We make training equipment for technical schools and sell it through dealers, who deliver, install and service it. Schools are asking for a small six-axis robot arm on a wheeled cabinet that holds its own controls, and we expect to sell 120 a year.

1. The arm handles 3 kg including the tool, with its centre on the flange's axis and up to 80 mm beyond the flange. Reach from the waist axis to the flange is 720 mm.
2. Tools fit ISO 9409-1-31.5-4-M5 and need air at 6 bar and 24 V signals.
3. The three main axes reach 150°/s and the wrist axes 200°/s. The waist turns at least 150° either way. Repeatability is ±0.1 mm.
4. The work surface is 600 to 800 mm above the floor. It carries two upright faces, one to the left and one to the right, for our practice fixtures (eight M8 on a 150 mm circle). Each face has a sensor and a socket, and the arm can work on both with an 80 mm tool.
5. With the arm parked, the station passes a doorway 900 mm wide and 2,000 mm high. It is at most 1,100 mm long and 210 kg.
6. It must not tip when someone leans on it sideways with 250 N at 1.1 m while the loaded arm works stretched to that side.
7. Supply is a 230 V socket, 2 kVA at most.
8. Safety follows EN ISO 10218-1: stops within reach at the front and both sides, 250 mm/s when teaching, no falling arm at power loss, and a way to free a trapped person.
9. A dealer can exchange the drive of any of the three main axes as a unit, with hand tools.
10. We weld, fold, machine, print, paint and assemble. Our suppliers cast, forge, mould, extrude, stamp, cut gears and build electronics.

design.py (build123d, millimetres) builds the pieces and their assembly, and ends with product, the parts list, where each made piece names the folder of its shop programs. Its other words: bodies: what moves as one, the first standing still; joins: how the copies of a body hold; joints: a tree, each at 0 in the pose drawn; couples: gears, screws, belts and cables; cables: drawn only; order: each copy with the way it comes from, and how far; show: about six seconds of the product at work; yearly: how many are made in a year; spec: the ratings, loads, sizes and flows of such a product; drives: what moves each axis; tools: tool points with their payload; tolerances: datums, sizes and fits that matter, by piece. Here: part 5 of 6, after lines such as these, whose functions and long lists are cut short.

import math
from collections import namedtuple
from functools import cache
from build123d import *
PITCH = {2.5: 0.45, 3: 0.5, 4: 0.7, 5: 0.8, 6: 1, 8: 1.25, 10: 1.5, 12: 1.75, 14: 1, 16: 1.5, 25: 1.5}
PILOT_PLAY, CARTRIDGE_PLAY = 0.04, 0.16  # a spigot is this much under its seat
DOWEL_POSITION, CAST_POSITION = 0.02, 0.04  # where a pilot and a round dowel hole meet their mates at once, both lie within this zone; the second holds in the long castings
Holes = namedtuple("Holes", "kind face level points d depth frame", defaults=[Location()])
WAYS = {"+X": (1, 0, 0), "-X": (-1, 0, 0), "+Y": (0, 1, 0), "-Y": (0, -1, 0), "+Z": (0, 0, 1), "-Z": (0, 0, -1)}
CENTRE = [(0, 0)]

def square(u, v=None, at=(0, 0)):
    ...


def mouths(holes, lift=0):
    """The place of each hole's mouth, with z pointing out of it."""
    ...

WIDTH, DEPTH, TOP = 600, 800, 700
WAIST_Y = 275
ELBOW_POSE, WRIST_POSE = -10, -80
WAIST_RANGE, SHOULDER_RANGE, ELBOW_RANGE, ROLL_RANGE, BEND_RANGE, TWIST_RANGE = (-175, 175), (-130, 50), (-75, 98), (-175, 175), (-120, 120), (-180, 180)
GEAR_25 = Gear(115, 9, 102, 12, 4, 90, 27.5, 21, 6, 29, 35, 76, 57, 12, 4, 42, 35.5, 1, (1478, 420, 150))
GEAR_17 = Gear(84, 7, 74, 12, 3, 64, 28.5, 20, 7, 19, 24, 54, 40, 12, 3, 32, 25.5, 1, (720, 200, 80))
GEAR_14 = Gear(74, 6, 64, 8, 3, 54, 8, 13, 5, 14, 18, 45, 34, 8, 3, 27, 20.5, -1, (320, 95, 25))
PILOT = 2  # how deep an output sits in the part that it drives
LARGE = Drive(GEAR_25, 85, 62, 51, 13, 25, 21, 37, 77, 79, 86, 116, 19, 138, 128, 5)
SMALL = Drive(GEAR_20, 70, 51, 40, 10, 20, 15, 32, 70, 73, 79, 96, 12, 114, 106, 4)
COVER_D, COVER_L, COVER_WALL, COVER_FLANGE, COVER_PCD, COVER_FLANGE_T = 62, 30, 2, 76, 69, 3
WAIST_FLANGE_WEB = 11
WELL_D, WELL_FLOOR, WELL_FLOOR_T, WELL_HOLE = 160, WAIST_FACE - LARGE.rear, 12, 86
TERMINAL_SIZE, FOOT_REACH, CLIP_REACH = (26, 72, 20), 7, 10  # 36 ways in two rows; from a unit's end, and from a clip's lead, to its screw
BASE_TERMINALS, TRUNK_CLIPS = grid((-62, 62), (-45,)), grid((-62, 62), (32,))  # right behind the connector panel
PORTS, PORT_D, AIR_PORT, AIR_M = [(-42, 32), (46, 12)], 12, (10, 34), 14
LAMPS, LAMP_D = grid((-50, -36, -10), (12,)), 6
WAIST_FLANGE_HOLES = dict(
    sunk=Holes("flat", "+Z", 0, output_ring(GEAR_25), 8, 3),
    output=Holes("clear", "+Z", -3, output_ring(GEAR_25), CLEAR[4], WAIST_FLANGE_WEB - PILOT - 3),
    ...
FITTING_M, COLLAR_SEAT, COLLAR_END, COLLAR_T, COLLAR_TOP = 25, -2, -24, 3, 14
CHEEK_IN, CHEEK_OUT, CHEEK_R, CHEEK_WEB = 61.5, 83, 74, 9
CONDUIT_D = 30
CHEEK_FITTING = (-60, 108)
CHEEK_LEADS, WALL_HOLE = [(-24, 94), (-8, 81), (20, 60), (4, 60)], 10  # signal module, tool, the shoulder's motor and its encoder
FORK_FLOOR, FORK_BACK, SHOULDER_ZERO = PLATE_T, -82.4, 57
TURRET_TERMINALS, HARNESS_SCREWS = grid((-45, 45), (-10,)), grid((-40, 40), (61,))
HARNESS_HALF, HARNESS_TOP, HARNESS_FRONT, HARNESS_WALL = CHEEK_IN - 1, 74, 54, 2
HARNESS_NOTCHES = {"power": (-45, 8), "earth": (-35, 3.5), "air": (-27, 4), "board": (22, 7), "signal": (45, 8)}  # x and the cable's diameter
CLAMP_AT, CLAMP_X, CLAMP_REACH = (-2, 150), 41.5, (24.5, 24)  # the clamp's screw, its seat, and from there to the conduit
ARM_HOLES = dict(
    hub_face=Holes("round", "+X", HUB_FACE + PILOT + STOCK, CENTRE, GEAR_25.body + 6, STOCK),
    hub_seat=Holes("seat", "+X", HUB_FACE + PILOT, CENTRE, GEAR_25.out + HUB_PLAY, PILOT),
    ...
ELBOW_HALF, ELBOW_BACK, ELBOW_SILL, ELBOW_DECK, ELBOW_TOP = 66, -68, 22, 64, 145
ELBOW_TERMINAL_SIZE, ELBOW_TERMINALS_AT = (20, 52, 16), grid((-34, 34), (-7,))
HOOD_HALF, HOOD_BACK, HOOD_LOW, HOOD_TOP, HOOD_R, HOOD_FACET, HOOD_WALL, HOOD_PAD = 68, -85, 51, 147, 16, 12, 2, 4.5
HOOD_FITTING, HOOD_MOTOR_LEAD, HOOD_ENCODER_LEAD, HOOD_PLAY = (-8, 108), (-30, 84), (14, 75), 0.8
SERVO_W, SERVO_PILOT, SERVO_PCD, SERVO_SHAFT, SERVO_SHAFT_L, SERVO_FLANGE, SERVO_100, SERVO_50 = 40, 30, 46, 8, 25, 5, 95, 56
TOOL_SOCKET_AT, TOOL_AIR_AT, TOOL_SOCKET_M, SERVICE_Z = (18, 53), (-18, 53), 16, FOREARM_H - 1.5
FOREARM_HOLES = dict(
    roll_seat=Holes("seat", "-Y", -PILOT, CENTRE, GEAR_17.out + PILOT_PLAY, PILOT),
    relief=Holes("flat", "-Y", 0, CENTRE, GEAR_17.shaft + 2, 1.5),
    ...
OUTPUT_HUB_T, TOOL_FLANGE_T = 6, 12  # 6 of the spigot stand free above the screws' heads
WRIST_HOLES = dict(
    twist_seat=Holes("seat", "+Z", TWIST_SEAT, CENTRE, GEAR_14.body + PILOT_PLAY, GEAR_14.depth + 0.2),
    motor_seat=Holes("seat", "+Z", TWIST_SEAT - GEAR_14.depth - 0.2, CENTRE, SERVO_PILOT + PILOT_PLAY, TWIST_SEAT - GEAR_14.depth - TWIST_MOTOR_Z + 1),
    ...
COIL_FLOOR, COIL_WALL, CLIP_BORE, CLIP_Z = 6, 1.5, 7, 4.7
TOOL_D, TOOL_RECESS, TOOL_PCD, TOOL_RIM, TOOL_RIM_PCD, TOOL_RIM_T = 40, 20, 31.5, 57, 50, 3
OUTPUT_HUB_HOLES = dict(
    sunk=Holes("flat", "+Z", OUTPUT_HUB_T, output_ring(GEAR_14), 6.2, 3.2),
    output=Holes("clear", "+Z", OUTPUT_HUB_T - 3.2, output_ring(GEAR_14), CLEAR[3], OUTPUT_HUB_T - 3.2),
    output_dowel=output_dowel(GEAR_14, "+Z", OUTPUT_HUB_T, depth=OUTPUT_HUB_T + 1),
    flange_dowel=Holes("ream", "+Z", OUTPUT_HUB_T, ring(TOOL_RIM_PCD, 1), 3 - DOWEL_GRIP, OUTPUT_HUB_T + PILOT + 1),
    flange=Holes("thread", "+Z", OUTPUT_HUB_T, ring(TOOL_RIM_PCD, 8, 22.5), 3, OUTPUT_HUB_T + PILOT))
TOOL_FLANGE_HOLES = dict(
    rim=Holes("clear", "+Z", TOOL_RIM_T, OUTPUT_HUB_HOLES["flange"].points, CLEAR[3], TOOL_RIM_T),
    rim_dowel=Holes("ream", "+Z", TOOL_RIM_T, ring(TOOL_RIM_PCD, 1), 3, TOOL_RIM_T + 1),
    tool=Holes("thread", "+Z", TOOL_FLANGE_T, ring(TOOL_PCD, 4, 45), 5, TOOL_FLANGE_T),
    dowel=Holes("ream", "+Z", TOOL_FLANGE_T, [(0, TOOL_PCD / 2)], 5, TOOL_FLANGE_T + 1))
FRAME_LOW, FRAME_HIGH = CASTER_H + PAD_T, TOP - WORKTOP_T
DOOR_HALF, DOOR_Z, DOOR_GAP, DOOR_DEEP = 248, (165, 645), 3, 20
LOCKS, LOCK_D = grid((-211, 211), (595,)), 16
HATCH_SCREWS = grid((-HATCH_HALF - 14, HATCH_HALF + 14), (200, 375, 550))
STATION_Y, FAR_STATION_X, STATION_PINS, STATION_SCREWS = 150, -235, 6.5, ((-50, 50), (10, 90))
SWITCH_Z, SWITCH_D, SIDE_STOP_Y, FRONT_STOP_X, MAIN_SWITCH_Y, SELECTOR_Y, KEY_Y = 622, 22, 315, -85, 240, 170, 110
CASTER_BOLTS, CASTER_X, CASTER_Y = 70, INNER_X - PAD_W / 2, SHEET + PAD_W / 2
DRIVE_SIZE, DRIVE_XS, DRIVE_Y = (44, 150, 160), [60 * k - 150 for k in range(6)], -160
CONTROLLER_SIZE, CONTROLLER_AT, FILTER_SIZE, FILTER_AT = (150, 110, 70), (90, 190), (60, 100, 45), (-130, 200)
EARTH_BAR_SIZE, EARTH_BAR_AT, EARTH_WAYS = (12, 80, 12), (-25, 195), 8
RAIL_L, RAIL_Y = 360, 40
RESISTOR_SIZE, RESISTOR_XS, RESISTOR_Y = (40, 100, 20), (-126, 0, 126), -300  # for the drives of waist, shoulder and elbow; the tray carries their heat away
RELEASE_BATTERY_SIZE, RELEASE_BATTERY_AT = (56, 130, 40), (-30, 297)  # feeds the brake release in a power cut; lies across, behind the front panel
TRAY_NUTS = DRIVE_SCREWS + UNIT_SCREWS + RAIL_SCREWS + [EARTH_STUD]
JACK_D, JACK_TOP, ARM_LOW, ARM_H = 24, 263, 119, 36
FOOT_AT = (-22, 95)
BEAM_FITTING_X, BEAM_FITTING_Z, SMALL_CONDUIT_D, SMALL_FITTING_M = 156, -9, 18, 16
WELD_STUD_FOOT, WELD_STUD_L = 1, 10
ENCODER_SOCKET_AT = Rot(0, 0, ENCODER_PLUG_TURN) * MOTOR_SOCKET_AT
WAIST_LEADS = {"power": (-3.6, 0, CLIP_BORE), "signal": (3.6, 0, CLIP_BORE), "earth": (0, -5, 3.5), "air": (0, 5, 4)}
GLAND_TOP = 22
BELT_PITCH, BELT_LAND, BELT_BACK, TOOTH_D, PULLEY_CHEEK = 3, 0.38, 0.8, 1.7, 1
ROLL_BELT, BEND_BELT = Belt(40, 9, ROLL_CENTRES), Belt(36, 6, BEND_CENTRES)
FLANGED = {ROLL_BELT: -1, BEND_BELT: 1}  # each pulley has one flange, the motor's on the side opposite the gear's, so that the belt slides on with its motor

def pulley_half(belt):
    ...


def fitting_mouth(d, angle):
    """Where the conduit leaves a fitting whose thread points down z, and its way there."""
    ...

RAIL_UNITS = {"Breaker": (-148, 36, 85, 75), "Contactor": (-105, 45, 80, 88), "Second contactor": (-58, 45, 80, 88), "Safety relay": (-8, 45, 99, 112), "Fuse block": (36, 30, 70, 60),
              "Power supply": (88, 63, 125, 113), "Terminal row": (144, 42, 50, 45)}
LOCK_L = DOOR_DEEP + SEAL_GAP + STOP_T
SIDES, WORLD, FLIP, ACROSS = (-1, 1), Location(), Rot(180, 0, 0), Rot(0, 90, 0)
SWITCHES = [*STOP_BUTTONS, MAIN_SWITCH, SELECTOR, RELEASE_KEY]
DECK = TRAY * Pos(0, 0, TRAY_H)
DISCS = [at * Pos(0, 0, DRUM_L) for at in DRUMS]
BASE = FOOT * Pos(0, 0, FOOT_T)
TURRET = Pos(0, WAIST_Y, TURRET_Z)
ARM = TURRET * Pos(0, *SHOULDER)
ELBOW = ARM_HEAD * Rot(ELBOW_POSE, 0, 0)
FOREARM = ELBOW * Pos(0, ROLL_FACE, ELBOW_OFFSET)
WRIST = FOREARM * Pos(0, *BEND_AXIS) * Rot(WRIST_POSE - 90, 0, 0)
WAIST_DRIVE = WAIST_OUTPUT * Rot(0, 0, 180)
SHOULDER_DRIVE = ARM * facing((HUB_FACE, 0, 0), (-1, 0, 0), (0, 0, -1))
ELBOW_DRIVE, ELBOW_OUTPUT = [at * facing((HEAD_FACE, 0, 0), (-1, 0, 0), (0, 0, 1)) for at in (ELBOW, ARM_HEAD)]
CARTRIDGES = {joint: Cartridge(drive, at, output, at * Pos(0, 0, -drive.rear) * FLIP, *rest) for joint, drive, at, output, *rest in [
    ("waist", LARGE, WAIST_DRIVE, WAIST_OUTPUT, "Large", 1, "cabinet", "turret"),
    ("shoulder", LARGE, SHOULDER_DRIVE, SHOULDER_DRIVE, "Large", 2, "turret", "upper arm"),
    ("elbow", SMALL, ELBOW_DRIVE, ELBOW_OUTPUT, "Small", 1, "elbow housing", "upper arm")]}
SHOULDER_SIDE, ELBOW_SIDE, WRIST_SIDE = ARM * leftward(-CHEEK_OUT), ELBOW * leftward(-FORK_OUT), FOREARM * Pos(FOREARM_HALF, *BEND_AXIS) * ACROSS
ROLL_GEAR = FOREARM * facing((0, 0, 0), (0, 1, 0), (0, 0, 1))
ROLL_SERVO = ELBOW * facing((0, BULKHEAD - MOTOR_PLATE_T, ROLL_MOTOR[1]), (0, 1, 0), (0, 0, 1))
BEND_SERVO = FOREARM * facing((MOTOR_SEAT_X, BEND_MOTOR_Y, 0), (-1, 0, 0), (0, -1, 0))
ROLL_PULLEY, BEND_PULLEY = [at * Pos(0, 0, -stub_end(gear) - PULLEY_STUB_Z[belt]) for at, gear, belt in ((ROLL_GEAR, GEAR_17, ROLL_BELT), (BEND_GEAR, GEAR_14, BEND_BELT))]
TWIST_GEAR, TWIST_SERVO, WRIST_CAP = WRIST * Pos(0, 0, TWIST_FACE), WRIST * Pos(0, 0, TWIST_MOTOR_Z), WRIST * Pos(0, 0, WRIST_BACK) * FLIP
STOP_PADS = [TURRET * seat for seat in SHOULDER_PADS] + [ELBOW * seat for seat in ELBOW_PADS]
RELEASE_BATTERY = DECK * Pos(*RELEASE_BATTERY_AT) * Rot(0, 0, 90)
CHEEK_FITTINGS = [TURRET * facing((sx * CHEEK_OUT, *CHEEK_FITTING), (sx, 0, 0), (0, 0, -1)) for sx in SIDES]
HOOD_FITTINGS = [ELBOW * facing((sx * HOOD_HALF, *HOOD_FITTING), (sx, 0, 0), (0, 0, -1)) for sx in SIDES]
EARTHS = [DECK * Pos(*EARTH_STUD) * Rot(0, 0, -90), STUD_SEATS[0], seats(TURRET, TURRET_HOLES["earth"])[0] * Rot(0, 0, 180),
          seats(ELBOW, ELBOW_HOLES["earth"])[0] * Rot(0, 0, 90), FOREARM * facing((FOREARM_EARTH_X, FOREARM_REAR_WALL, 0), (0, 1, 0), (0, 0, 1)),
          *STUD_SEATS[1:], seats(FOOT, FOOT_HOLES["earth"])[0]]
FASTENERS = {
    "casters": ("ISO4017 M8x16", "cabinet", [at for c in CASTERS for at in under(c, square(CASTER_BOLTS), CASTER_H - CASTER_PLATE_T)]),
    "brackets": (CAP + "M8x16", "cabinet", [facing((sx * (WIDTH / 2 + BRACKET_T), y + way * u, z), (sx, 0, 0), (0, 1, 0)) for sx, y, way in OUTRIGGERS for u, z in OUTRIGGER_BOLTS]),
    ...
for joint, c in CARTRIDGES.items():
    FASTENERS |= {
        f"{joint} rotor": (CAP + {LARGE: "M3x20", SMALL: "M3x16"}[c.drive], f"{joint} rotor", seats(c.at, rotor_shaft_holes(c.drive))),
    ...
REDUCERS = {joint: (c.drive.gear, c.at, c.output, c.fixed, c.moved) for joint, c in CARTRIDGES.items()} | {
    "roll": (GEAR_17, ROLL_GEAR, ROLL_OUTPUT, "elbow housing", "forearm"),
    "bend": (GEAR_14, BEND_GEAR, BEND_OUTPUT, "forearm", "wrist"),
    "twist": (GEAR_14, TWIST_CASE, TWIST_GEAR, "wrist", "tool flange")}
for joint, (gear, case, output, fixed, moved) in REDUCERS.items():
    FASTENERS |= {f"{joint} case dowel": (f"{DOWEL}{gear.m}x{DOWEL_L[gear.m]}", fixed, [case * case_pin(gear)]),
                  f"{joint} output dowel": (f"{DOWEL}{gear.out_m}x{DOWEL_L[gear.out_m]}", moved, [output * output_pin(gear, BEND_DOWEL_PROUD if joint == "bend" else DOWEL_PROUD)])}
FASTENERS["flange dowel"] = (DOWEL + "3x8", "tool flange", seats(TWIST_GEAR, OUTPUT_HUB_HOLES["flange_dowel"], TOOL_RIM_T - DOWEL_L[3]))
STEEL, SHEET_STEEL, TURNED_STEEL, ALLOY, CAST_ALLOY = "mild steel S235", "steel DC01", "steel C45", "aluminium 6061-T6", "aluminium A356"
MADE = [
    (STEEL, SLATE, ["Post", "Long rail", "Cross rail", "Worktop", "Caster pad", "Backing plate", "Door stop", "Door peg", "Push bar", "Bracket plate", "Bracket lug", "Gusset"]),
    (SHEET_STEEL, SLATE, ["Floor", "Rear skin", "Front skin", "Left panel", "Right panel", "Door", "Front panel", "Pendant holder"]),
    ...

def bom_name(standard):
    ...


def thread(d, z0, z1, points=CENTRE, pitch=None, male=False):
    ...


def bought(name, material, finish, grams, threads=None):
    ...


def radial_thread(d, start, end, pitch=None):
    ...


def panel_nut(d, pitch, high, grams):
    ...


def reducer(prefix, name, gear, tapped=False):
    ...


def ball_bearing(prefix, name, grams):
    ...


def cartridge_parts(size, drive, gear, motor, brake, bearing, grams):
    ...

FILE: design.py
def pulleys(prefix, belt):
    name, hub = f"timing pulley HTD 3M, {belt.teeth} teeth, for belt {belt.width}, one flange", -pulley_half(belt) - 3.5
    return {f"{prefix} motor pulley": bought(name + ", bore 8 with keyway", "aluminium", "aluminium", 30, radial_thread(4, (9, 0, hub), (SERVO_SHAFT / 2, 0, hub))),
            f"{prefix} pulley": bought(name + ", bored for the reducer", "aluminium", "aluminium", 22),
            f"{prefix} belt": bought(f"timing belt HTD {2 * belt.centres + BELT_PITCH * belt.teeth}-3M-{belt.width}", "rubber", "black rubber", 6)}


def button_box(prefix, name, screws):
    holes = [{"male": False, "d": 4, "pitch": PITCH[4], "from": [x, 0, STATION_PINS], "to": [x, 10, STATION_PINS]} for x in screws]
    return {f"{prefix} button box": bought(name, "ABS", "#c8c8be plastic", 300, holes), f"{prefix} button": bought(name, "ABS", "black plastic", 15)}


CASTER, LEVELLER, CONNECTOR = "levelling caster, wheel 68, 250 kg", "levelling foot 80 with rubber sole, M12 x 110", "panel connector, 6 poles, 24 V 5 A"
SERVO, TWIST_MOTOR = "servo motor 100 W 230 V, 0.32 N m, with brake and absolute encoder", "servo motor 50 W 230 V, 0.16 N m, with absolute encoder and a socket each for motor and encoder"
READER = "absolute encoder read head 5 V, 19 bit, with socket for encoder and brake"
PIECES = {name: {"folder": name.lower().replace(" ", "_").replace("-", "_"), "material": material, "finish": finish} for material, finish, names in MADE for name in names}
PIECES["Outrigger arm"]["threads"] = thread(12, -ARM_H / 2, ARM_H / 2, [FOOT_AT])
PIECES |= {bom_name(standard): {"bought": standard} for standard, _, _ in FASTENERS.values()}
PIECES |= {
    "Clinch nut": {"bought": "CLINCH M4"},
    "Foot dowel": {"bought": "ISO2338 8x18"},
    "Turret dowel": {"bought": "ISO2338 6x16"},
    "Base dowel": {"bought": "ISO2338 6x16"},
    "Door seal": bought("self-adhesive foam strip 10 x 3", "foam", "black foam", 2),
    "Flush pull": bought("flush pull 96 x 38", "stainless steel", "stainless steel", 60),
    "Cam lock": bought("quarter-turn cam lock 16 x 25", "zinc", "chrome", 30, thread(LOCK_D, 0, -LOCK_L, pitch=1, male=True) + thread(4, -LOCK_L, 8 - LOCK_L)),
    "Cam lock nut": panel_nut(LOCK_D, 1, 3, 3),
    "Lock tongue": bought("cam lock tongue 34", "steel", "zinc steel", 11),
    "Emergency stop": bought("emergency stop button 22, two break contacts 24 V 6 A", "PA6", "red plastic", 56, thread(SWITCH_D, 0, -12, pitch=1.5, male=True)),
    "Main switch": bought("main switch, two poles, 230 V 20 A", "PA6", "yellow plastic", 110, thread(SWITCH_D, 0, -12, pitch=1.5, male=True)),
    "Axis selector": bought("selector switch 22, off and five positions, 24 V 2 A", "PA6", "black plastic", 50, thread(SWITCH_D, 0, -12, pitch=1.5, male=True)),
    "Release key switch": bought("key switch 22 with spring return, 24 V 2 A", "PA6", "black plastic", 60, thread(SWITCH_D, 0, -12, pitch=1.5, male=True)),
    "Switch nut": panel_nut(SWITCH_D, 1.5, 6, 9),
    "Mains gland": bought("cable gland M20 with strain relief", "PA6", "black plastic", 12, thread(20, 0, -9, pitch=1.5, male=True)),
    "Pendant socket": bought("circular socket M20, 19 poles, 24 V", "brass", "nickel", 45, thread(20, 0, -12, pitch=1.5, male=True)),
    "Guard socket": bought("circular socket M20, 12 poles, 24 V, for a light curtain or gate switch and the reset and start keys outside it", "brass", "nickel", 45, thread(20, 0, -12, pitch=1.5, male=True)),
    "Gland nut": panel_nut(20, 1.5, 4, 5),
    "Mains plug": bought("earthed plug CEE 7/7, 230 V 16 A", "PVC", "black plastic", 55),
    "Teach pendant": bought("teach pendant 24 V 8 W with stop button, enabling switch, two-channel mode key and reset key", "ABS", "dark grey plastic", 1100),
    **button_box("Side", "button box 24 V: hold, program stop, call, lamp test", STATION_SCREWS[0]),
    **button_box("Front", "button box 24 V: four input keys for exercises", STATION_SCREWS[1]),
    "Fan": bought("fan 120 x 25, 24 V 4 W", "PBT", "black plastic", 160),
    "Servo drive": bought("servo drive 230 V 400 W, 2.8 A, 8.5 A peak, with 24 V logic supply, safe torque off, braking chopper and brake relay", "aluminium", "dark grey plastic", 850),
    "Braking resistor": bought("braking resistor 100 ohm, 60 W, 1000 V, in aluminium case, with thermal switch", "aluminium", "aluminium", 170),
    "Release battery": bought("battery unit 24 V 0.8 Ah, 1 A, with charger and decoupled output", "PA6", "black plastic", 450),
    "Motion controller": bought("motion controller 24 V 15 W, six axes", "aluminium", "aluminium", 900),
    "Mains filter": bought("mains filter 230 V 10 A", "steel", "zinc steel", 400),
    "Earth bar": bought("earth bar, eight screw terminals, 6 mm2", "brass", "brass", 95),
    "Top-hat rail": bought("top-hat rail EN 60715 35 x 7.5 x 360", "steel", "zinc steel", 120),
    "Breaker": bought("circuit breaker, two poles, 230 V C10, clips on its rail", "PA6", "light grey plastic", 230),
    "Contactor": bought("contactor 230 V 12 A, coil 24 V, clips on its rail", "PA6", "light grey plastic", 340),
    "Safety relay": bought("configurable safety relay 24 V, two channels each for stop buttons, mode key, enabling switch and guard, two monitored resets, "
                           "two groups of outputs, clips on its rail", "PA6", "yellow plastic", 330),
    "Fuse block": bought("fuse block 24 V, six ways with fuses 4, 4, 4, 2, 1 and 1 A, clips on its rail", "PA6", "grey plastic", 70),
    "Power supply": bought("power supply 230 V to 24 V 10 A, clips on its rail", "aluminium", "aluminium", 950),
    "Terminal row": bought("terminal row 230 V 24 A, eight ways, clips on its rail", "PA6", "grey plastic", 70),
    "Caster plate": bought(CASTER, "steel", "zinc steel", 420),
    "Caster body": bought(CASTER, "aluminium", "#b4b6b0 paint", 520),
    "Caster wheel": bought(CASTER, "PA6", "black plastic", 120),
    "Caster thumb wheel": bought(CASTER, "PA6", "#7a1a22 plastic", 60),
    "Caster foot": bought(CASTER, "rubber", "black rubber", 80),
    "Levelling foot": bought(LEVELLER, "PA6", "black plastic", 62),
    "Levelling sole": bought(LEVELLER, "rubber", "black rubber", 18),
    "Levelling stud": bought(LEVELLER, "steel", "zinc steel", 105, thread(12, 42, ARM_LOW + ARM_H - 3, male=True)),
    "Field box": bought("sensor distribution box 24 V 4 A with signal lamp", "PA6", "black plastic", 190),
    "Conduit elbow": bought("swivel conduit fitting 45 degrees, M25, for conduit 30", "PA6", "black plastic", 28, thread(FITTING_M, 0, -10, male=True)),
    "Conduit bend": bought("swivel conduit fitting 90 degrees, M25, for conduit 30", "PA6", "black plastic", 36, thread(FITTING_M, 0, -10, male=True)),
    "Small conduit elbow": bought("swivel conduit fitting 45 degrees, M16, for conduit 18", "PA6", "black plastic", 12, thread(SMALL_FITTING_M, 0, -8, male=True)),
    "Conduit nut": panel_nut(FITTING_M, 1.5, 5, 9),
    "Cable clamp": bought("cable clamp, saddle for a bundle 12", "PA6", "black plastic", 3),
    "Lead clip": bought("cable clamp, P-clip 7", "PA6", "black plastic", 1),
    "Trunk gland": bought("cable gland M25 with strain relief, seal for four leads", "PA6", "black plastic", 16, thread(FITTING_M, 0, -8, male=True)),
    "End bush": bought("cable protection bush with rounded lip, for a tube of bore 15", "PA6", "black plastic", 0.5),
    "Conduit clamp": bought("conduit holder for conduit 30", "PA6", "black plastic", 9),
    **dict.fromkeys(("Base terminal block", "Turret terminal block"), bought("plug-in terminal block, 36 ways, keyed, 230 V 10 A", "PA6", "green plastic", 55)),
    "Elbow terminal block": bought("plug-in terminal block, 24 ways, keyed, 230 V 6 A", "PA6", "green plastic", 25),
    "Panel connector": bought(CONNECTOR, "zinc", "nickel", 24),
    "Connector insert": bought(CONNECTOR, "PA6", "black plastic", 3),
    "Panel socket": bought("sensor socket M12, 24 V 4 A", "brass", "blackened steel", 14, thread(PORT_D, 0, -12, pitch=1, male=True)),
    "Socket nut": panel_nut(PORT_D, 1, 3, 2),
    "Panel lamp": bought("signal lamp 6, 24 V 0.3 W", "brass", "nickel", 3, thread(LAMP_D, 0, -10, pitch=0.5, male=True)),
    "Lamp nut": panel_nut(LAMP_D, 0.5, 2, 0.45),
    "Air union": bought("bulkhead push-in union for hose 4, M14 x 1, 10 bar", "brass", "nickel", 19, thread(AIR_M, 0, -12, male=True)),
    "Union nut": panel_nut(AIR_M, 1, 3, 2.4),
    "Tool socket": bought("tool socket M16, 8 poles, 24 V 2 A", "brass", "nickel", 26, thread(TOOL_SOCKET_M, 0, -12, male=True)),
    "Stop spring": bought("elastomer spring bar, polyurethane 90 Shore A, 20 wide and 25 high, cut 80 long", "polyurethane rubber", "yellow rubber", 48),
    "Stop pad": bought("stop pad 80 x 18 x 10, polyurethane 90 Shore A, with moulded-in washers", "polyurethane rubber", "black rubber", 17),
    "Shoulder stop pad": bought("stop pad 80 x 18 x 20, polyurethane 90 Shore A, with moulded-in washers", "polyurethane rubber", "black rubber", 34),
    **cartridge_parts("Large", LARGE, "strain wave reducer size 25, 100:1, high-torque series, hollow, with crossed roller bearing", "frameless motor 85 x 13, 400 W 230 V, 1.4 N m",
                      "spring-applied brake 24 V 5 W, 1.4 N m, bore 25", "BEARING 6805", (290, 70)),
    **cartridge_parts("Small", SMALL, "strain wave reducer size 20, 100:1, hollow, with crossed roller bearing", "frameless motor 70 x 10, 200 W 230 V, 0.75 N m",
                      "spring-applied brake 24 V 5 W, 1 N m, bore 20", "BEARING 6804", (170, 50)),
    "Encoder reader": bought(READER, "FR4", "green plastic", 10),
    "Encoder socket": bought(READER, "PA6", "white plastic", 1),
    "Encoder plug": bought("latching plug, keyed, 8 poles, 50 V 2 A", "PA6", "grey plastic", 3),
    "Motor socket": bought("socket with screw ears, keyed, 4 shrouded poles at a pitch of 4.2, 600 V 9 A", "PA6", "white plastic", 2),
    "Motor plug": bought("latching plug, keyed, 4 shrouded poles at a pitch of 4.2, 600 V 9 A", "PA6", "black plastic", 4),
    "Wall grommet": bought("rubber grommet for hole 10, lead 7", "rubber", "black rubber", 0.3),
    "Earth stud": bought("weld stud M4 x 10, ISO 13918 PT, steel 4.8, copper plated", STEEL, "copper plated steel", 0.88, thread(4, 2, WELD_STUD_L, male=True)),
    "Earth lug": bought("ring terminal M4 for the earth wire, 2.5 mm2", "copper", "tin", 0.8),
    "Earth lock washer": bought("serrated lock washer DIN 6798 A4.3", "steel", "zinc steel", 0.14),
    "Fixture sensor": bought("inductive sensor M12, 24 V 0.2 A", "brass", "nickel", 18, thread(PORT_D, 0, -26, pitch=1, male=True)),
    "Sensor nut": panel_nut(PORT_D, 1, 3, 2),
    "Hole plug": bought("hole plug 22", "PA6", "black plastic", 2),
    **ball_bearing("Shoulder", "ball bearing 6910-2RS, 50 x 72 x 12", 130),
    **ball_bearing("Elbow", "ball bearing 6809-2RS, 45 x 58 x 7", 40),
    **ball_bearing("Wrist", "ball bearing 6806-2RS, 30 x 42 x 7", 26),
    "Encoder battery": bought("encoder back-up battery 3.6 V 2.4 Ah in holder, with diode protection", "ABS", "black plastic", 45),
    "Signal module": bought("field bus module 24 V 1 A, three inputs and three outputs for the tool", "PA6", "grey plastic", 60),
    "Servo motor": bought(SERVO, "aluminium", "black paint", 616),
    "Servo shaft": bought(SERVO, "steel", "steel", 14),
    "Twist servo motor": bought(TWIST_MOTOR, "aluminium", "black paint", 305),
    "Twist servo shaft": bought(TWIST_MOTOR, "steel", "steel", 15),
    **pulleys("Roll", ROLL_BELT),
    **pulleys("Bend", BEND_BELT),
    **reducer("Roll", "strain wave reducer size 17, 80:1, hollow, with crossed roller bearing", GEAR_17),
    **reducer("Bend", "strain wave reducer size 14, 80:1, flat, with crossed roller bearing", GEAR_14, True),
    **reducer("Twist", "strain wave reducer size 14, 50:1, flat, with crossed roller bearing", GEAR_14)}


# ---------------------------------------------------------------- bodies and joins

def one(*names):
    return [f"{name}-1" for name in names]


def copies(name, *numbers):
    """Copies by their numbers; a single number stands for all up to it."""
    return [f"{name}-{k}" for k in (numbers if len(numbers) > 1 else range(1, numbers[0] + 1))]


def fitted(label):
    """The copies of one row of fasteners."""
    standard, _, places = FASTENERS[label]
    before = sum(len(row[2]) for row in list(FASTENERS.values())[:list(FASTENERS).index(label)] if row[0] == standard)
    return [f"{bom_name(standard)}-{before + k + 1}" for k in range(len(places))]


def earth(k):
    return [f"Earth lock washer-{k}", f"Earth lug-{k}"]


def of(joint, *names):
    """Copies in one of the three cartridges."""
    c, shared = CARTRIDGES[joint], list(CARTRIDGES).index(joint) + 1
    return [f"{name}-{shared}" if name in PIECES else f"{c.size} {name}-{c.copy}" for name in names]


def gear_unit(joint):
    parts = ("reducer case", "reducer output", "wave generator")
    return of(joint, *parts) if joint in CARTRIDGES else one(*[f"{joint.title()} {part}" for part in parts])


TRAY_CLINCH_NUTS = copies("Clinch nut", len(HATCH_SCREWS) + len(TRAY_NUTS))[len(HATCH_SCREWS):]
TWIST_PLUG_COPIES = ["Motor plug-4", "Encoder plug-4"]
BODIES = {
    "cabinet": [],
    "turret": one("Turret", "Waist flange", "Stop dog", "Shoulder flange", "Shoulder pin", "Shoulder bearing inner", "Junction box", "Junction board", "Junction lid", "Stand-off", "Signal housing", "Signal lid",
                  "Encoder battery", "Signal module", "Hole plug", "Waist cable tube", "Tube collar", "Trunk gland", "Harness cover")
    + copies("Turret dowel", 2) + copies("Turret terminal block", 2) + copies("Shoulder stop pad", 2) + copies("Conduit elbow", 3, 4) + copies("Wall grommet", 4) + earth(3),
    "upper arm": one("Upper arm", "Shoulder bearing outer", "Elbow bearing outer") + copies("Conduit clamp", 2),
    "elbow housing": one("Elbow housing", "Elbow trunnion", "Elbow bearing inner", "Elbow cover", "Cable clamp", "Servo motor", "Roll motor plate", "Roll belt", "Roll reducer case") + ["Hole plug-2"]
    + copies("Elbow terminal block", 2) + copies("Conduit elbow", 5, 6) + copies("Conduit nut", 3, 4) + copies("Stop pad", 2) + earth(4),
    "forearm": one("Forearm", "Roll reducer output", "Roll cable tube", "Bend motor plate", "Bend belt", "Bend reducer case", "Wrist trunnion", "Wrist bearing inner", "Coil tray", "Saddle angle")
    + copies("Forearm cover", 2) + copies("End bush", 2) + ["Servo motor-2", "Tool socket-1", "Air union-2", "Lead clip-3", "Cable clamp-2"] + earth(5),
    "wrist": one("Wrist housing", "Wrist cap", "Bend reducer output", "Wrist bearing outer", "Twist servo motor", "Cable spool", "Spool bung", "Twist reducer case") + TWIST_PLUG_COPIES,
    "tool flange": one("Tool flange", "Output hub", "Twist reducer output"),
    "roll motor": one("Servo shaft", "Roll motor pulley"),
    "roll input": one("Roll wave generator", "Roll pulley"),
    "bend motor": ["Servo shaft-2", "Bend motor pulley-1"],
    "bend input": one("Bend wave generator", "Bend pulley"),
    "twist rotor": one("Twist servo shaft", "Drive hub", "Twist wave generator")}
JOINS = [
    *[[f"Long rail-{k + 1}", f"Post-{k % 2 + end}", "weld"] for k in range(4) for end in (1, 3)],
    *[[f"Cross rail-{k + 1}", f"Post-{2 * (k % 2) + end}", "weld"] for k in range(4) for end in (1, 2)],
    *[[bearer, rail, "weld"] for bearer in copies("Cross rail", 5, 6) for rail in copies("Long rail", 3, 4)],
    *[["Floor-1", rail, "weld"] for rail in copies("Long rail", 2) + copies("Cross rail", 2)],
    *[["Worktop-1", rail, "weld"] for rail in copies("Long rail", 3, 4) + copies("Cross rail", 3, 4, 5, 6)],
    *[[f"Caster pad-{k + 1}", tube, "weld"] for k in range(4) for tube in (f"Post-{k + 1}", f"Long rail-{k % 2 + 1}", f"Cross rail-{k // 2 + 1}")],
    *[[skin, post, "weld"] for skin, posts in zip(one("Rear skin", "Front skin", "Left panel", "Right panel"), ((1, 2), (3, 4), (1, 3), (2, 4))) for post in copies("Post", *posts)],
    *[[f"Backing plate-{k + 1}", other, "weld"] for k in range(4) for other in (f"Post-{k + 1}", "Floor-1", ("Left panel-1", "Right panel-1")[k % 2])],
    *[[f"Door stop-{k}", f"Post-{k}", "weld"] for k in (1, 2)],
    *[[peg, "Floor-1", "weld"] for peg in copies("Door peg", 2)],
    ["Push bar-1", "Rear skin-1", "weld"],
    *[[stud, sheet, "weld"] for stud, sheet in zip(copies("Earth stud", 3), ["Front panel-1", "Post-3", "Door-1"])],
    *[[nut, "Front skin-1", "press"] for nut in copies("Clinch nut", len(HATCH_SCREWS))],
    *[[nut, "Gear tray-1", "press"] for nut in TRAY_CLINCH_NUTS],
    *[[f"Door seal-{k}", f"Door stop-{k}", "glue"] for k in (1, 2)],  # self-adhesive
    *[[f"Bracket lug-{k}", f"Bracket plate-{k}", "weld"] for k in range(1, 5)],
    *[[f"Gusset-{k + 1}", f"{other}-{k // 2 + 1}", "weld"] for k in range(8) for other in ("Bracket plate", "Bracket lug")],
    *[[f"Outrigger pin-{k}", f"Outrigger arm-{k}", "press"] for k in range(1, 5)],
    *[[unit, "Top-hat rail-1", "snap"] for unit in one("Breaker", "Safety relay", "Fuse block", "Power supply", "Terminal row") + copies("Contactor", 2)],
    ["Teach pendant-1", "Pendant holder-1", "rests"],
    *[[a, b, "weld"] for a, b in [one("Stand column", "Stand foot"), one("Stand beam", "Stand column"), one("Stand end", "Stand beam"), ["Stand end-2", "Stand beam-1"]]],
    *[[pin, "Worktop-1", "press"] for pin in copies("Foot dowel", 2)],
    *[[pin, "Waist flange-1", "press"] for pin in copies("Turret dowel", 2)],
    *[[pin, "Foot plate-1", "press"] for pin in copies("Base dowel", 2)],
    [*fitted("flange dowel"), "Output hub-1", "press"],
    *[[*one(a, b), "press"] for a, b in [("Shoulder pin", "Shoulder flange"), ("Shoulder bearing inner", "Shoulder pin"), ("Elbow bearing inner", "Elbow trunnion"), ("Wrist bearing inner", "Wrist trunnion"),
                                         ("Spool bung", "Cable spool"), ("Tube bush", "Tail cover")]],
    *[[bush, "Roll cable tube-1", "press"] for bush in copies("End bush", 2)],
    *[[plug, "Twist servo motor-1", "snap"] for plug in TWIST_PLUG_COPIES],
    *[[bar, "Stop slider-1", "glue"] for bar in copies("Stop spring", 2)],  # the three go in as one
    ["Stop slider-1", "Base-1", "rests"],
    # Grommets hold by their lips
    *[[grommet, wall, "press"] for grommet, wall in zip(copies("Wall grommet", 6), one(*["Turret"] * len(CHEEK_LEADS), "Left panel", "Front skin"))],
    *[[f"Hole plug-{k}", f"Tail cover-{k + 1}", "snap"] for k in (1, 2)],
    *[[f"Connector insert-{k}", f"Panel connector-{k}", "press"] for k in (1, 2, 3)],  # as sold
    [*one("Drive hub", "Twist servo shaft"), "glue"],  # low-strength retaining compound against fretting; the key carries the torque
    [*one("Waist cable tube", "Tube collar"), "glue"],
    [*one("Roll cable tube", "Forearm"), "glue"]]
for joint, c in CARTRIDGES.items():
    BODIES[c.fixed] += of(joint, "reducer case", "O-ring", "motor housing", "stator liner", "stator", "tail bearing outer", "brake", "Encoder reader", "Encoder socket", "Motor socket", "Tail cover",
                          "Motor plug", "Encoder plug")
    BODIES[c.moved] += of(joint, "reducer output")
    BODIES[f"{joint} rotor"] = of(joint, "rotor shaft", "rotor", "wave generator", "tail bearing inner", "brake disc", "encoder ring")
    JOINS += [[*of(joint, a, b), how] for a, b, how in [("stator", "motor housing", "glue"), ("rotor", "rotor shaft", "glue"), ("tail bearing inner", "rotor shaft", "press"),
                                                        ("Motor plug", "Motor socket", "snap"), ("Encoder plug", "Encoder socket", "snap")]]
    JOINS += [[*fitted(f"{joint} cartridge dowel"), *of(joint, "motor housing"), "press"]]
for joint, driven in zip(REDUCERS, one("Waist flange", "Upper arm", "Upper arm", "Forearm", "Wrist housing", "Output hub")):
    JOINS += [[*fitted(f"{joint} case dowel"), gear_unit(joint)[0], "press"], [*fitted(f"{joint} output dowel"), driven, "press"]]
for label, (_, body, _) in FASTENERS.items():
    BODIES[body] += fitted(label)


# ---------------------------------------------------------------- axes and drives

def spot(frame, at=(0, 0, 0)):
    return [round(v, 3) for v in (frame * Pos(*at)).position]


def heading(frame, way="+Z"):
    return [round(v, 5) + 0 for v in ((frame * Pos(*WAYS.get(way, way))).position - frame.position).normalized()]


def hinge(name, on, moves, frame, way="+Z", limits=None, posed=0):
    return {"name": name, "type": "hinge", "on": on, "moves": moves, "at": spot(frame), "axis": heading(frame, way)} | ({"range": [v - posed for v in limits]} if limits else {})


JOINTS = [
    hinge("waist", "cabinet", "turret", WAIST_DRIVE, "+Z", WAIST_RANGE),
    hinge("shoulder", "turret", "upper arm", ARM, "+X", SHOULDER_RANGE),  # the controller keeps the arm off work stand and worktop
    hinge("elbow", "upper arm", "elbow housing", ELBOW, "+X", ELBOW_RANGE, ELBOW_POSE),
    hinge("roll", "elbow housing", "forearm", ROLL_GEAR, "+Z", ROLL_RANGE),
    hinge("bend", "forearm", "wrist", WRIST, "+X", BEND_RANGE, WRIST_POSE),
    hinge("twist", "wrist", "tool flange", TWIST_GEAR, "+Z", TWIST_RANGE),
    hinge("waist rotor", "cabinet", "waist rotor", WAIST_DRIVE),
    hinge("shoulder rotor", "turret", "shoulder rotor", SHOULDER_DRIVE, "-Z"),
    hinge("elbow rotor", "elbow housing", "elbow rotor", ELBOW_DRIVE),
    hinge("roll input", "elbow housing", "roll input", ROLL_PULLEY),
    hinge("roll motor", "elbow housing", "roll motor", ROLL_SERVO),
    hinge("bend input", "forearm", "bend input", BEND_PULLEY),
    hinge("bend motor", "forearm", "bend motor", BEND_SERVO, "-Z"),
    hinge("twist rotor", "wrist", "twist rotor", TWIST_SERVO)]

COUPLES = [
    *[{"follows": f"{joint} rotor", "drive": joint, "ratio": -100, "between": of(joint, "wave generator", "reducer output"), "unit": True} for joint in CARTRIDGES],
    *[{"follows": follows, "drive": name.lower(), "ratio": ratio, "between": one(f"{name} wave generator", f"{name} reducer output"), "unit": True}
      for name, follows, ratio in (("Roll", "roll input", -80), ("Bend", "bend input", -80), ("Twist", "twist rotor", -50))],
    *[{"follows": f"{name.lower()} motor", "drive": f"{name.lower()} input", "between": one(f"{name} motor pulley", f"{name} pulley"), "belt": f"{name} belt-1"} for name in ("Roll", "Bend")]]
# In N m: the reducer's rating (waist and shoulder: their drives limit the peak to 157 of its 204), or what the motor gives through it at 70 % efficiency where that is less (roll).
# Flat units bear less than cup units of their size.
DRIVES = [{"joint": joint, "by": by, "rated": rated, "peak": peak, "speed": speed, "brake": joint != "twist"} for joint, by, rated, peak, speed in [
    ("waist", of("waist", "stator", "rotor"), 87, 157, 180),
    ("shoulder", of("shoulder", "stator", "rotor"), 87, 157, 180),
    ("elbow", of("elbow", "stator", "rotor"), 40, 82, 180),
    ("roll", one("Servo motor", "Servo shaft"), 17, 43, 225),
    ("bend", ["Servo motor-2", "Servo shaft-2"], 5.4, 16, 225),
    ("twist", one("Twist servo motor", "Twist servo shaft"), 3.7, 12, 360)]]


# ---------------------------------------------------------------- close positions of pilots and their dowel holes

def pilot(face, level, d):
    """A turned pilot on the piece's axis."""
    return Holes("seat", face, level, CENTRE, d, PILOT)


def true_to(holes, names, *turned_pilots, zone=DOWEL_POSITION):
    groups = [*turned_pilots, *[holes[name] for name in names]]
    return {"features": [{"at": spot(at), "d": round(group.d, 2), "position": zone} for group in groups for at in mouths(group, -PILOT / 2)]}


TOLERANCES = {
    "Waist flange": true_to(WAIST_FLANGE_HOLES, ["output_dowel"], pilot("-Z", -WAIST_FLANGE_WEB, GEAR_25.out + PILOT_PLAY)),
    "Upper arm": true_to(ARM_HOLES, ["hub_seat", "hub_dowel", "head_seat", "head_dowel"], zone=CAST_POSITION),
    "Forearm": true_to(FOREARM_HOLES, ["roll_seat", "roll_dowel"], zone=CAST_POSITION),
    "Wrist housing": true_to(WRIST_HOLES, ["bend_seat", "bend_dowel", "twist_seat", "twist_dowel"]),
    "Output hub": true_to(OUTPUT_HUB_HOLES, ["output_dowel", "flange_dowel"], pilot("-Z", -PILOT, GEAR_14.out + PILOT_PLAY), pilot("+Z", OUTPUT_HUB_T + PILOT, TOOL_RECESS - PILOT_PLAY)),
    "Tool flange": true_to(TOOL_FLANGE_HOLES, ["rim_dowel"], pilot("-Z", 0, TOOL_RECESS))}


# ---------------------------------------------------------------- order of assembly

def put(names, way=None, travel=None, frame=WORLD):
    return {"put": names} | ({"from": heading(frame, way), "travel": travel} if way else {})


def guide(names, frame, *moves):
    return {"put": names, "path": [[round(a - b, 3) for a, b in zip(spot(frame, move), spot(frame))] for move in moves]}


def drive_in(*labels, travel=None):
    """A step for the fasteners of each row that come from one side."""
    steps = []
    for label in labels:
        standard, _, places = FASTENERS[label]
        length = float(standard.split("x")[1]) if "x" in standard else 12
        for way in dict.fromkeys(tuple(heading(at)) for at in places):
            steps.append({"put": [name for name, at in zip(fitted(label), places) if tuple(heading(at)) == way], "from": list(way), "travel": travel or length + 1})
    return steps


def from_inside(step):
    """The same step for what is brought in through the door's opening."""
    return {"put": step["put"], "path": [[v * step["travel"] for v in step["from"]], [0, -DEPTH, 0]]}


def aside(name, steps, *how):
    """A group that is built on the bench, and the step that brings it in."""
    return [{"group": name, "steps": steps}, guide([f"@{name}"], *how) if isinstance(how[0], Location) else put([f"@{name}"], *how)]


def pair(name, travel, first=1, frame=WORLD):
    """The left copy from the left, the right one from the right."""
    return [put([f"{name}-{first + k}"], way, travel, frame) for k, way in enumerate(("-X", "+X"))]


def bond(k, label):
    return [*[put([name], "+Z", 30, EARTHS[k - 1]) for name in earth(k)], *drive_in(label, travel=30)]


def cartridge(joint, travel):
    c = CARTRIDGES[joint]
    shaft = [put(of(joint, "rotor shaft")), put(of(joint, "rotor"), "-Z", 60, c.at)]
    rotor = [*pinned(joint), put(of(joint, "O-ring"), "-Z", 50, c.at), *aside(f"{joint} rotor", shaft, "-Z", 20, c.at), *drive_in(f"{joint} rotor"),
             put(of(joint, "tail bearing outer", "tail bearing inner"), "-Z", 35, c.at)]  # pressed on by its inner ring, with the wave generator backed by a mandrel
    cover = [put(of(joint, "Tail cover")), put(one("Tube bush"), "+Z", 35, c.at) if joint == "waist" else put([f"Hole plug-{list(CARTRIDGES).index(joint)}"], "-Z", 10, c.at)]
    return aside(f"{joint} cartridge", [
        put(of(joint, "motor housing")), *drive_in(f"{joint} cartridge dowel"), put(of(joint, "stator liner"), "+Z", 70, c.at), put(of(joint, "stator"), "+Z", 70, c.at),
        *aside(f"{joint} reducer", rotor, "+Z", 110, c.at), *drive_in(f"{joint} reducer"),
        put(of(joint, "brake", "brake disc"), "-Z", 30, c.at), *drive_in(f"{joint} brake"), put(of(joint, "encoder ring"), "-Z", 15, c.at), *drive_in(f"{joint} encoder ring", travel=20),
        put(of(joint, "Motor socket"), "-Z", 15, c.at), *drive_in(f"{joint} motor socket", travel=15), put(of(joint, "Encoder reader", "Encoder socket"), "-Z", 15, c.at), *drive_in(f"{joint} encoder"),
        *aside(f"{joint} tail cover", cover, "-Z", 35, c.at), *drive_in(f"{joint} tail cover")], "+Z" if joint == "waist" else "-Z", travel, c.at)


def plug_in(joint):
    back = CARTRIDGES[joint].back
    return [put(of(joint, "Motor plug"), "+X", 20, back), put(of(joint, "Encoder plug"), "+X", 20, back * ENCODER_SOCKET_AT)]


def outrigger(k, out):
    bracket = [put([f"Bracket plate-{k}"]), put([f"Bracket lug-{k}"], out, 20), put(copies("Gusset", 2 * k - 1, 2 * k), out, 80)]
    return aside(f"bracket {k}", bracket, out, 30)


def jack(k, out):
    steps = [put([f"Outrigger arm-{k}"]), put([f"Outrigger pin-{k}"], "+Z", 40), put([f"Sleeve-{k}"], "+Z", 115),
             *aside(f"foot {k}", [put([f"Levelling {part}-{k}" for part in ("foot", "sole", "stud")]), put([fitted("feet")[k - 1]], "+Z", 45)], "-Z", 40)]
    return aside(f"jack {k}", steps, "-Z", 170)


def faceplate(k, at):
    return aside(f"faceplate {k}", [put([f"Side disc-{k}"]), put([f"Fixture sensor-{k}", f"Panel socket-{k + 2}"], "+Z", 30, at),
                                    put([f"Sensor nut-{k}", f"Socket nut-{k + 2}"], "-Z", 30, at)], "+Z", 20, at)


def belt_motor(name, k, frame, belt):
    """The belt hangs on the motor's pulley, against its flange, and slides over the gear's as the motor goes in."""
    wheel = [put(one(f"{name} motor pulley")), put(one(f"{name} belt"), "-Z" if FLANGED[belt] > 0 else "+Z", 20, frame)]
    return [put([f"Servo motor-{k}", f"Servo shaft-{k}"]), put(one(f"{name} motor plate"), "+Z", 30, frame), *drive_in(f"{name.lower()} servo"),
            *aside(f"{name.lower()} belt", wheel, "+Z", 30, frame), *drive_in(f"{name.lower()} pinion")]


def pinned(joint):
    """A reducer, and the dowel that is pressed into its case's flange."""
    return [put(gear_unit(joint)), *drive_in(f"{joint} case dowel")]


def trunnion(name, frame, *steps):
    """A bearing is pressed on its trunnion by its inner ring, on the bench; its outer ring then slides into the link."""
    return aside(f"{name.lower()} trunnion", [*steps, put(one(f"{name} bearing outer", f"{name} bearing inner"), "-Z", 15, frame)], "+Z", 40, frame)


def pads(label, name, seats):
    return [put([pad], "+Z", 15, seat) for pad, seat in zip(copies(name, 2), seats)] + drive_in(label)


OUTWARD = list(zip(range(1, 5), ("-X", "+X", "-X", "+X")))
ORDER = [
    put(one("Post")), put(one("Cross rail"), "+X", 20), put(["Post-2"], "+X", 20), put(copies("Long rail", 2), "+Y", 20), put(copies("Post", 3, 4), "+Y", 20), put(["Cross rail-2"], "-Z", 50),
    put(one("Floor"), "+Z", 540), put(copies("Long rail", 3, 4), "+Z", 50), put(copies("Cross rail", 3, 4, 5, 6), "+Z", 50), put(one("Worktop"), "+Z", 20), put(copies("Caster pad", 4), "-Z", 20),
    *[put(copies("Backing plate", k, k + 2), out, 20) for k, out in OUTWARD[:2]], put(copies("Door stop", 2), "-Y", 50), put(copies("Door peg", 2), "+Z", 20), put(["Earth stud-2"], "+X", 20),
    put(one("Left panel"), "-X", 20), put(one("Right panel"), "+X", 20), put(one("Rear skin"), "-Y", 20), put(one("Push bar"), "-Y", 20),
    *aside("front skin", [put(one("Front skin")), put(copies("Clinch nut", len(HATCH_SCREWS)), "-Y", 10)], "+Y", 20),
    *[put([f"Caster {name}-{k}" for name in ("plate", "body", "wheel", "thumb wheel", "foot")], "-Z", 20) for k in range(1, 5)],
    *[guide(fitted("casters")[k::4], WORLD, (0, 0, -17), (1.3 * x, 1.3 * y, 0), (0, 0, -100)) for k, (x, y) in enumerate(square(CASTER_BOLTS))],
    *[step for k, out in OUTWARD for step in outrigger(k, out)], *drive_in("brackets"),
    *[step for k, out in OUTWARD for step in jack(k, out)], *drive_in("pins", travel=20),
    *map(from_inside, bond(6, "frame earth nut")),
    *aside("gear tray", [
        put(one("Gear tray")), put(TRAY_CLINCH_NUTS, "-Z", 10), put(copies("Servo drive", 6) + copies("Braking resistor", 3) + one("Release battery", "Motion controller", "Mains filter", "Earth bar", "Top-hat rail"), "+Z", 20),
        *drive_in("units"), *bond(1, "tray earth"),
        put(one("Breaker", "Safety relay", "Fuse block", "Power supply", "Terminal row") + copies("Contactor", 2), "+Z", 20)], WORLD, (0, 0, 30), (0, -780, 0)),
    *map(from_inside, drive_in("tray", travel=40)), *drive_in("tray nuts"), from_inside(put(one("Fan"), "+X", 70)), *drive_in("fan"), *map(from_inside, drive_in("fan nuts", travel=50)),
    guide(["Wall grommet-5"], WORLD, (100, 0, 0), (0, 0, -50), (0, -DEPTH, 0)), guide(["Wall grommet-6"], WORLD, (0, -60, 0), (0, 0, -50), (0, -DEPTH, 0)),
    put(one("Side button box") + copies("Side button", 4), "-X", 20), put(one("Front button box") + copies("Front button", 4), "+Y", 20),
    guide(fitted("button boxes")[:2], WORLD, (100, 0, 0), (0, 0, -50), (0, -DEPTH, 0)), guide(fitted("button boxes")[2:], WORLD, (0, -60, 0), (0, 0, -50), (0, -DEPTH, 0)),
    *pair("Conduit bend", 20), from_inside(put(["Conduit nut-1"], "+X", 100)), from_inside(put(["Conduit nut-2"], "-X", 100)),
    put(one("Emergency stop"), "-X", 60), put(["Emergency stop-2"] + one("Main switch", "Axis selector", "Release key switch"), "+X", 60), put(["Emergency stop-3"], "+Y", 60),
    *[guide([f"Switch nut-{k + 1}"], WORLD, tuple(-100 * v for v in heading(at)), (0, 0, -50), (0, -DEPTH, 0)) for k, at in enumerate(SWITCHES)],
    put(copies("Door seal", 2), "-Y", 30),
    # The tongues go in with their locks, turned a quarter; here they stand locked and are screwed on through the front hatch
    {"group": "door", "steps": [put(one("Door")), put(["Earth stud-3"], "+Y", 20), *bond(7, "door earth nut"), put(copies("Flush pull", 2), "-Y", 20), *drive_in("pulls", "pull nuts"),
                                put(copies("Cam lock", 2), "-Y", 30), put(copies("Cam lock nut", 2), "+Y", 30)]},
    guide(["@door"], WORLD, (0, 0, 8), (0, -20.5, 0), (0, 0, -60), (0, -100, 0)) | {"turn": {"at": [0, 0, DOOR_Z[0] + DOOR_GAP], "axis": [1, 0, 0], "angle": 2.5}},
    *[guide([f"Lock tongue-{k + 1}"], WORLD, (0, 30, 0), (-100 * sx, 0, -50), (0, DEPTH, 0)) for k, sx in enumerate(SIDES)], guide(fitted("tongues"), WORLD, (0, 20, 0), (0, 0, -50), (0, DEPTH, 0)),
    *aside("front panel", [
        put(one("Front panel")), put(one("Earth stud"), "-Y", 20), put(one("Mains gland", "Pendant socket", "Guard socket"), "+Y", 60), put(copies("Gland nut", 3), "-Y", 60),
        put(one("Pendant holder"), "+Y", 20), *drive_in("holder", "holder nuts"), *bond(2, "panel earth nut")], "+Y", 70),
    *drive_in("front panel"), put(one("Teach pendant"), "+Z", 100), put(one("Mains plug"), "+Z", 50),
    put(copies("Foot dowel", 2), "+Z", 20),
    *aside("base", [put(one("Foot plate")), put(copies("Base dowel", 2) + copies("Base terminal block", 2) + copies("Lead clip", 2), "+Z", 20), *drive_in("base terminal", "trunk clips"), *bond(8, "base earth"),
                    put(one("Base"), "+Z", 40), *drive_in("base")], "+Z", 20),
    *drive_in("foot washers", "foot"), *aside("waist stop", [put(one("Stop slider")), put(copies("Stop spring", 2), "+Z", 30)], "+Z", 40), *cartridge("waist", 110), *drive_in("waist drive"),
    guide(one("Motor plug"), WORLD, (-12, 0, 0), (0, -150, 0)), put(one("Encoder plug"), "-Y", 120),
    *aside("connector panel", [
        put(one("Connector panel")), *[put([f"Panel connector-{k}", f"Connector insert-{k}"], "-Y", 20) for k in (1, 2, 3)], *drive_in("plugs", "plug nuts"),
        put(copies("Panel socket", 2) + copies("Panel lamp", 3) + one("Air union"), "-Y", 20), put(copies("Socket nut", 2) + copies("Lamp nut", 3) + one("Union nut"), "+Y", 20)], "-Y", 30),
    *drive_in("connector panel"),
    *aside("turret", [put(one("Turret")), *bond(3, "turret earth"), put(copies("Wall grommet", 4), "+X", 10), *pads("shoulder pads", "Shoulder stop pad", STOP_PADS[:2]),
                      *aside("waist flange", [put(one("Waist flange")), put(copies("Turret dowel", 2), "+Z", 25), *drive_in("waist output dowel"), put(one("Stop dog"), "-Z", 20), *drive_in("stop dog")], "-Z", 20),
                      *drive_in("turret", travel=30)], "+Z", 30),
    *drive_in("waist output", travel=240),
    *aside("cable tube", [put(one("Tube collar")), put(one("Waist cable tube"), "-Z", 25)], "+Z", 330), *drive_in("tube collar", travel=200), put(one("Trunk gland"), "+Z", 200),
    put(copies("Turret terminal block", 2), "+Z", 180), *drive_in("turret terminals", travel=180), guide(one("Harness cover"), WORLD, (0, 0, 30), (0, 210, 0)), *drive_in("harness cover", travel=200),
    *aside("upper arm", [put(one("Upper arm")), *drive_in("shoulder output dowel", "elbow output dowel", travel=70)], "+Z", 160),
    *cartridge("shoulder", 100), *drive_in("shoulder drive", "shoulder output"), *plug_in("shoulder"),
    *trunnion("Shoulder", SHOULDER_SIDE, put(one("Shoulder flange")), put(one("Shoulder pin"), "-X", 50)), *drive_in("shoulder flange"),
    *aside("elbow housing", [put(one("Elbow housing")), *pads("elbow pads", "Stop pad", STOP_PADS[2:])], "+Z", 130, ELBOW), *cartridge("elbow", 90), *drive_in("elbow drive", "elbow output"), *plug_in("elbow"),
    *trunnion("Elbow", ELBOW_SIDE, put(one("Elbow trunnion"))), *drive_in("elbow trunnion"),
    *bond(4, "elbow earth"), *aside("roll reducer", [*pinned("roll"), put(one("Roll pulley"), "-Z", 15, ROLL_GEAR), *drive_in("roll pulley")], "+Z", 60, ROLL_GEAR), *drive_in("roll reducer"),
    put(one("Cable clamp"), "+Z", 20, ELBOW), *drive_in("cable clamp"),
    *aside("roll motor", belt_motor("Roll", 1, ROLL_SERVO, ROLL_BELT), ROLL_SERVO, (0, 0, -45), (100, 0, 0)), *drive_in("roll plate"),
    put(copies("Elbow terminal block", 2), "+Z", 10, ELBOW), *drive_in("elbow terminals"),
    *aside("forearm", [put(one("Forearm")), *drive_in("roll output dowel"), put(one("Roll cable tube"), "-Z", 20, ROLL_GEAR), put(one("End bush"), "-Z", 10, ROLL_GEAR), guide(["End bush-2"], FOREARM, (0, 10, 0), (70, 0, 0)),
                       *bond(5, "forearm earth"), put(["Tool socket-1", "Air union-2"], "+Z", 20, FOREARM)], "+Z", 90, ROLL_GEAR),
    *drive_in("roll output", travel=230), put(one("Saddle angle"), "-X", 60), *drive_in("saddle angle", travel=25), put(["Cable clamp-2"], "+X", 60), *drive_in("forearm saddle", travel=60),
    *aside("bend reducer", pinned("bend"), FOREARM, (15, 0, 0), (0, 100, 0)), *drive_in("bend reducer"),
    *aside("wrist housing", [put(one("Wrist housing")), *drive_in("bend output dowel")], WRIST, (PILOT + 0.5, 0, 0), (0, 0, 90)), *drive_in("bend output"),
    put(one("Twist servo motor", "Twist servo shaft"), "-Z", 90, WRIST), *drive_in("twist servo"), guide(TWIST_PLUG_COPIES, WRIST, (6, 0, 0), (0, 0, -30)),
    *aside("spool", [put(one("Cable spool")), put(one("Spool bung"), "+X", 30)], "+X", 45), *drive_in("spool"), put(one("Wrist cap"), "-Z", 25, WRIST), *drive_in("wrist cap"),
    *trunnion("Wrist", WRIST_SIDE, put(one("Wrist trunnion"))), *drive_in("wrist trunnion"), put(one("Coil tray"), "+X", 20), put(["Lead clip-3"], "+X", 20), *drive_in("wrist clip"),
    put(one("Bend pulley"), "-X", 15), *drive_in("bend pulley"),
    *aside("bend motor", belt_motor("Bend", 2, BEND_SERVO, BEND_BELT), "-X", 120), *drive_in("bend plate"),
    *aside("twist reducer", [*pinned("twist"), put(one("Drive hub"), "-Z", 20, WRIST), *drive_in("drive hub")], "+Z", 30, WRIST), *drive_in("twist reducer", travel=50),
    *aside("output hub", [put(one("Output hub")), *drive_in("twist output dowel", "flange dowel")], "+Z", 10, WRIST), *drive_in("twist output", travel=50),
    put(one("Tool flange"), "+Z", 10, WRIST), *drive_in("tool flange", travel=50),
    *pair("Forearm cover", 20), *drive_in("forearm covers"),
    *aside("elbow cover", [put(one("Elbow cover")), *pair("Conduit elbow", 20, 5), put(["Conduit nut-3"], "+X", 15), put(["Conduit nut-4"], "-X", 15)], "+Z", 110, ELBOW),
    *drive_in("elbow cover", travel=85), *pair("Conduit clamp", 20), *drive_in("clamps"), *pair("Conduit elbow", 20, 3),
    put(one("Junction box"), "-Y", 30), *drive_in("junction box"), put(one("Junction board"), "-Y", 25), *drive_in("board"), put(one("Junction lid"), "-Y", 10), *drive_in("junction lid"),
    put(one("Stand-off"), "+X", 20), put(one("Signal housing"), "+X", 20), *drive_in("signal washers", "signal housing"), put(one("Encoder battery", "Signal module"), "+X", 30), *drive_in("signal units"),
    put(one("Signal lid"), "+X", 20), *drive_in("signal lid", travel=50),
    *aside("work stand", [
        put(one("Stand foot")), put(one("Stand column"), "+Z", 20), put(one("Stand beam"), "+Z", 20), *pair("Stand end", 20), put(one("Tie rod"), "+Z", 80),
        *pair("Drum", 20), *drive_in("drums", "tie rod"), *[step for k, at in enumerate(DISCS, 1) for step in faceplate(k, at)], *drive_in("discs", travel=30),
        put(copies("Conduit elbow", 2), "-Y", 12), put(one("Small conduit elbow"), "+Y", 12)], "+Y", 300),
    *drive_in("stand"), put(one("Field box"), "+Z", 20), *drive_in("field box")]


# ---------------------------------------------------------------- cables

def leg(body, frame, *points):
    """Points of a cable on one body: x, y, z and the way that it runs there."""
    return [[body, spot(frame, point[:3]), heading(frame, point[3])] for point in points]


def along_curve(body, frame, curve, steps):
    """Points of a cable on a curve that runs from 0 to 1."""
    return leg(body, frame, *[(*curve(t), tuple(Vector(curve(t + 1e-4)) - Vector(curve(t - 1e-4)))) for t in (k / steps for k in range(steps + 1))])


def mirrored(sx, *points):
    return [(sx * x, y, z, (sx * u, v, w)) for x, y, z, way in points for u, v, w in [WAYS.get(way, way)]]


def cable(d, colour, *legs):
    return {"d": d, "finish": f"{colour} rubber", "through": [point for part in legs for point in part]}


def mouth(body, at, outward=True, d=CONDUIT_D, angle=45):
    end, way = fitting_mouth(d, angle)
    return leg(body, at, (*(end - way * 4), tuple(way if outward else -way)))


def rail_pole(name, end, across=0):
    x, _, l, h = RAIL_UNITS[name]
    return spot(DECK, (x + across, RAIL_Y + end * 0.39 * l, 0.75 * h))


def unit_pole(at, size, sockets, k, across=0, along=0):
    return spot(DECK, (at[0] + across, at[1] + size[1] * ((k + 0.5) / sockets - 0.5) + along, size[2] - 2))


def drive_pole(x, k, across=0, along=0):
    return unit_pole((x, DRIVE_Y), DRIVE_SIZE, 3, k, across, along)


def filter_pole(k, across=0):
    return unit_pole(FILTER_AT, FILTER_SIZE, 2, k, across)


def controller_pole(k, across=0, along=0):
    return unit_pole(CONTROLLER_AT, CONTROLLER_SIZE, 3, k, across, along)


def resistor_pole(at, end):
    return spot(at, (0, end * RESISTOR_SIZE[1] / 4, RESISTOR_SIZE[2] - 2))


def release_battery_pole(end):
    return spot(RELEASE_BATTERY, (0, end * RELEASE_BATTERY_SIZE[1] / 4, RELEASE_BATTERY_SIZE[2] - 2))


def earth_pole(k):
    return unit_pole(EARTH_BAR_AT, EARTH_BAR_SIZE, EARTH_WAYS, k)


def arch(d, colour, a, b, knee=290):
    """A wire that rises from one terminal to the knee's height and bows over to another."""
    knee = max(knee, a[2] + 10, b[2] + 10)
    over = (b[0] - a[0], b[1] - a[1], 0)
    return cable(d, colour, leg("cabinet", WORLD, (*a, "+Z"), (*a[:2], knee, "+Z"), ((a[0] + b[0]) / 2, (a[1] + b[1]) / 2, knee + 0.45 * math.hypot(*over), over), (*b[:2], knee, "-Z"), (*b, "-Z")))


def drop(d, colour, pole, *points):
    """A wire from a part on the cabinet's walls down to a terminal on the tray."""
    return cable(d, colour, leg("cabinet", WORLD, *points, (*pole[:2], pole[2] + 60, "-Z"), (*pole, "-Z")))


def daisy(d, colour, source, along):
    """A lead to the last drive, and on from each drive to the next."""
    return [arch(d, colour, source, drive_pole(DRIVE_XS[-1], 1, 6, along)), *[arch(d, colour, drive_pole(a, 1, 6, along), drive_pole(b, 1, -6, along)) for a, b in zip(DRIVE_XS, DRIVE_XS[1:])]]


def from_switch(at, across=0, deep=47):
    """A lead's first two points, behind a switch in the cabinet's wall."""
    return [(*spot(at, (across, 0, -z)), tuple(heading(at, "-Z"))) for z in (deep, deep + 15)]


def rise(u, v, *points):
    """From these points in the cabinet up through worktop and foot plate, at u, v from the waist's axis."""
    return leg("cabinet", WORLD, *points, (u, WAIST_Y + v, FRAME_HIGH - 58, "+Z")) + leg("cabinet", BASE, (u, v, 0, "+Z"))


def onto_block(u, v, sx, along):
    """From the foot plate's hole over to a base terminal block."""
    x, y = BASE_TERMINALS[sx > 0]
    return leg("cabinet", BASE, (u, v, 22, "+Z"), ((u + x) / 2, (v + y + along) / 2, 22 + math.hypot(x - u, y + along - v) / 2, (x - u, y + along - v, 0)), (x, y + along, TERMINAL_SIZE[2] - 2, "-Z"))


def through_waist(name):
    """Up the tube, where it twists between the clip on the foot plate and the gland."""
    x, y, _ = WAIST_LEADS[name]
    return leg("cabinet", BASE, (x, y, WELL_FLOOR - COVER_L - 8, "+Z")) + leg("turret", TURRET, (x, y, COLLAR_SEAT, "+Z"), (x, y, COLLAR_TOP + GLAND_TOP, "+Z"))


def trunk(name, sx):
    (x, y), (u, v), (_, end) = BASE_TERMINALS[1], TRUNK_CLIPS[1], TERMINAL_SIZE[:2]
    slack = mirrored(sx, (x, y + end / 2, 12, "+Y"), *[(u, v + w, CLIP_Z, "+Y") for w in (-5, 5)], (50, 71, 22, (-1, 0.6, 1)), (15, 53, 53, (-0.4, -1, 0.3)))
    landing = mirrored(sx, (15, 3, 56, (1, 0.3, 0.6)), (TURRET_TERMINALS[1][0], 12, FORK_FLOOR + TERMINAL_SIZE[2] - 2, (1, 0.3, -1)))
    return cable(WAIST_LEADS[name][2], "black", leg("cabinet", BASE, *slack), through_waist(name), leg("turret", TURRET, *landing))


def out_of_cover(name):
    x, d = HARNESS_NOTCHES[name]
    return leg("turret", TURRET, (x, FORK_BACK + 0.5 + d / 2, HARNESS_TOP - 1, "+Z"))


def from_turret_block(x, z=12):
    return leg("turret", TURRET, (x, TURRET_TERMINALS[0][1] - TERMINAL_SIZE[1] / 2, FORK_FLOOR + z, "-Y"))


def loop_to_elbow(sx):
    """The hanging loop gives the shoulder its slack, the bow above the holder the elbow's. It hangs 35 outside the circle of the base's corners, and clear of the plugs."""
    hanging = mirrored(sx, (152, 206, 985, (0.2, 0.3, -1)), (168, 262, 945, (0.2, 1, -0.3)), (174, 345, 880, (-0.05, 0.5, -1)), (152, 410, 780, (-0.5, 1, 0)), (112, 450, 900, (-0.15, 0, 1)))
    return (mouth("turret", CHEEK_FITTINGS[sx > 0]) + leg("turret", WORLD, *hanging)
            + leg("upper arm", ARM, *mirrored(sx, (78, 84, 30, (-0.2, -0.42, 1)), (CLAMP_X + CLAMP_REACH[0], CLAMP_AT[0] + CLAMP_REACH[1], CLAMP_AT[1], "+Z")))
            + leg("elbow housing", WORLD, *mirrored(sx, (124, 322, 1415, (0, -0.05, 1)))) + mouth("elbow housing", HOOD_FITTINGS[sx > 0], False))


def by_conduit(sx, across=0):
    """From inside a cheek to inside the elbow's cover."""
    return (leg("turret", TURRET, *mirrored(sx, (CHEEK_OUT - 10, CHEEK_FITTING[0] + across, CHEEK_FITTING[1], "+X"))) + loop_to_elbow(sx)
            + leg("elbow housing", ELBOW, *mirrored(sx, (HOOD_HALF - 10, HOOD_FITTING[0] + across, HOOD_FITTING[1], "-X"))))


def elbow_pole(sx, along, across=0):
    x, y = ELBOW_TERMINALS_AT[sx > 0]
    return x + across, y + along, ELBOW_DECK + ELBOW_TERMINAL_SIZE[2] - 2
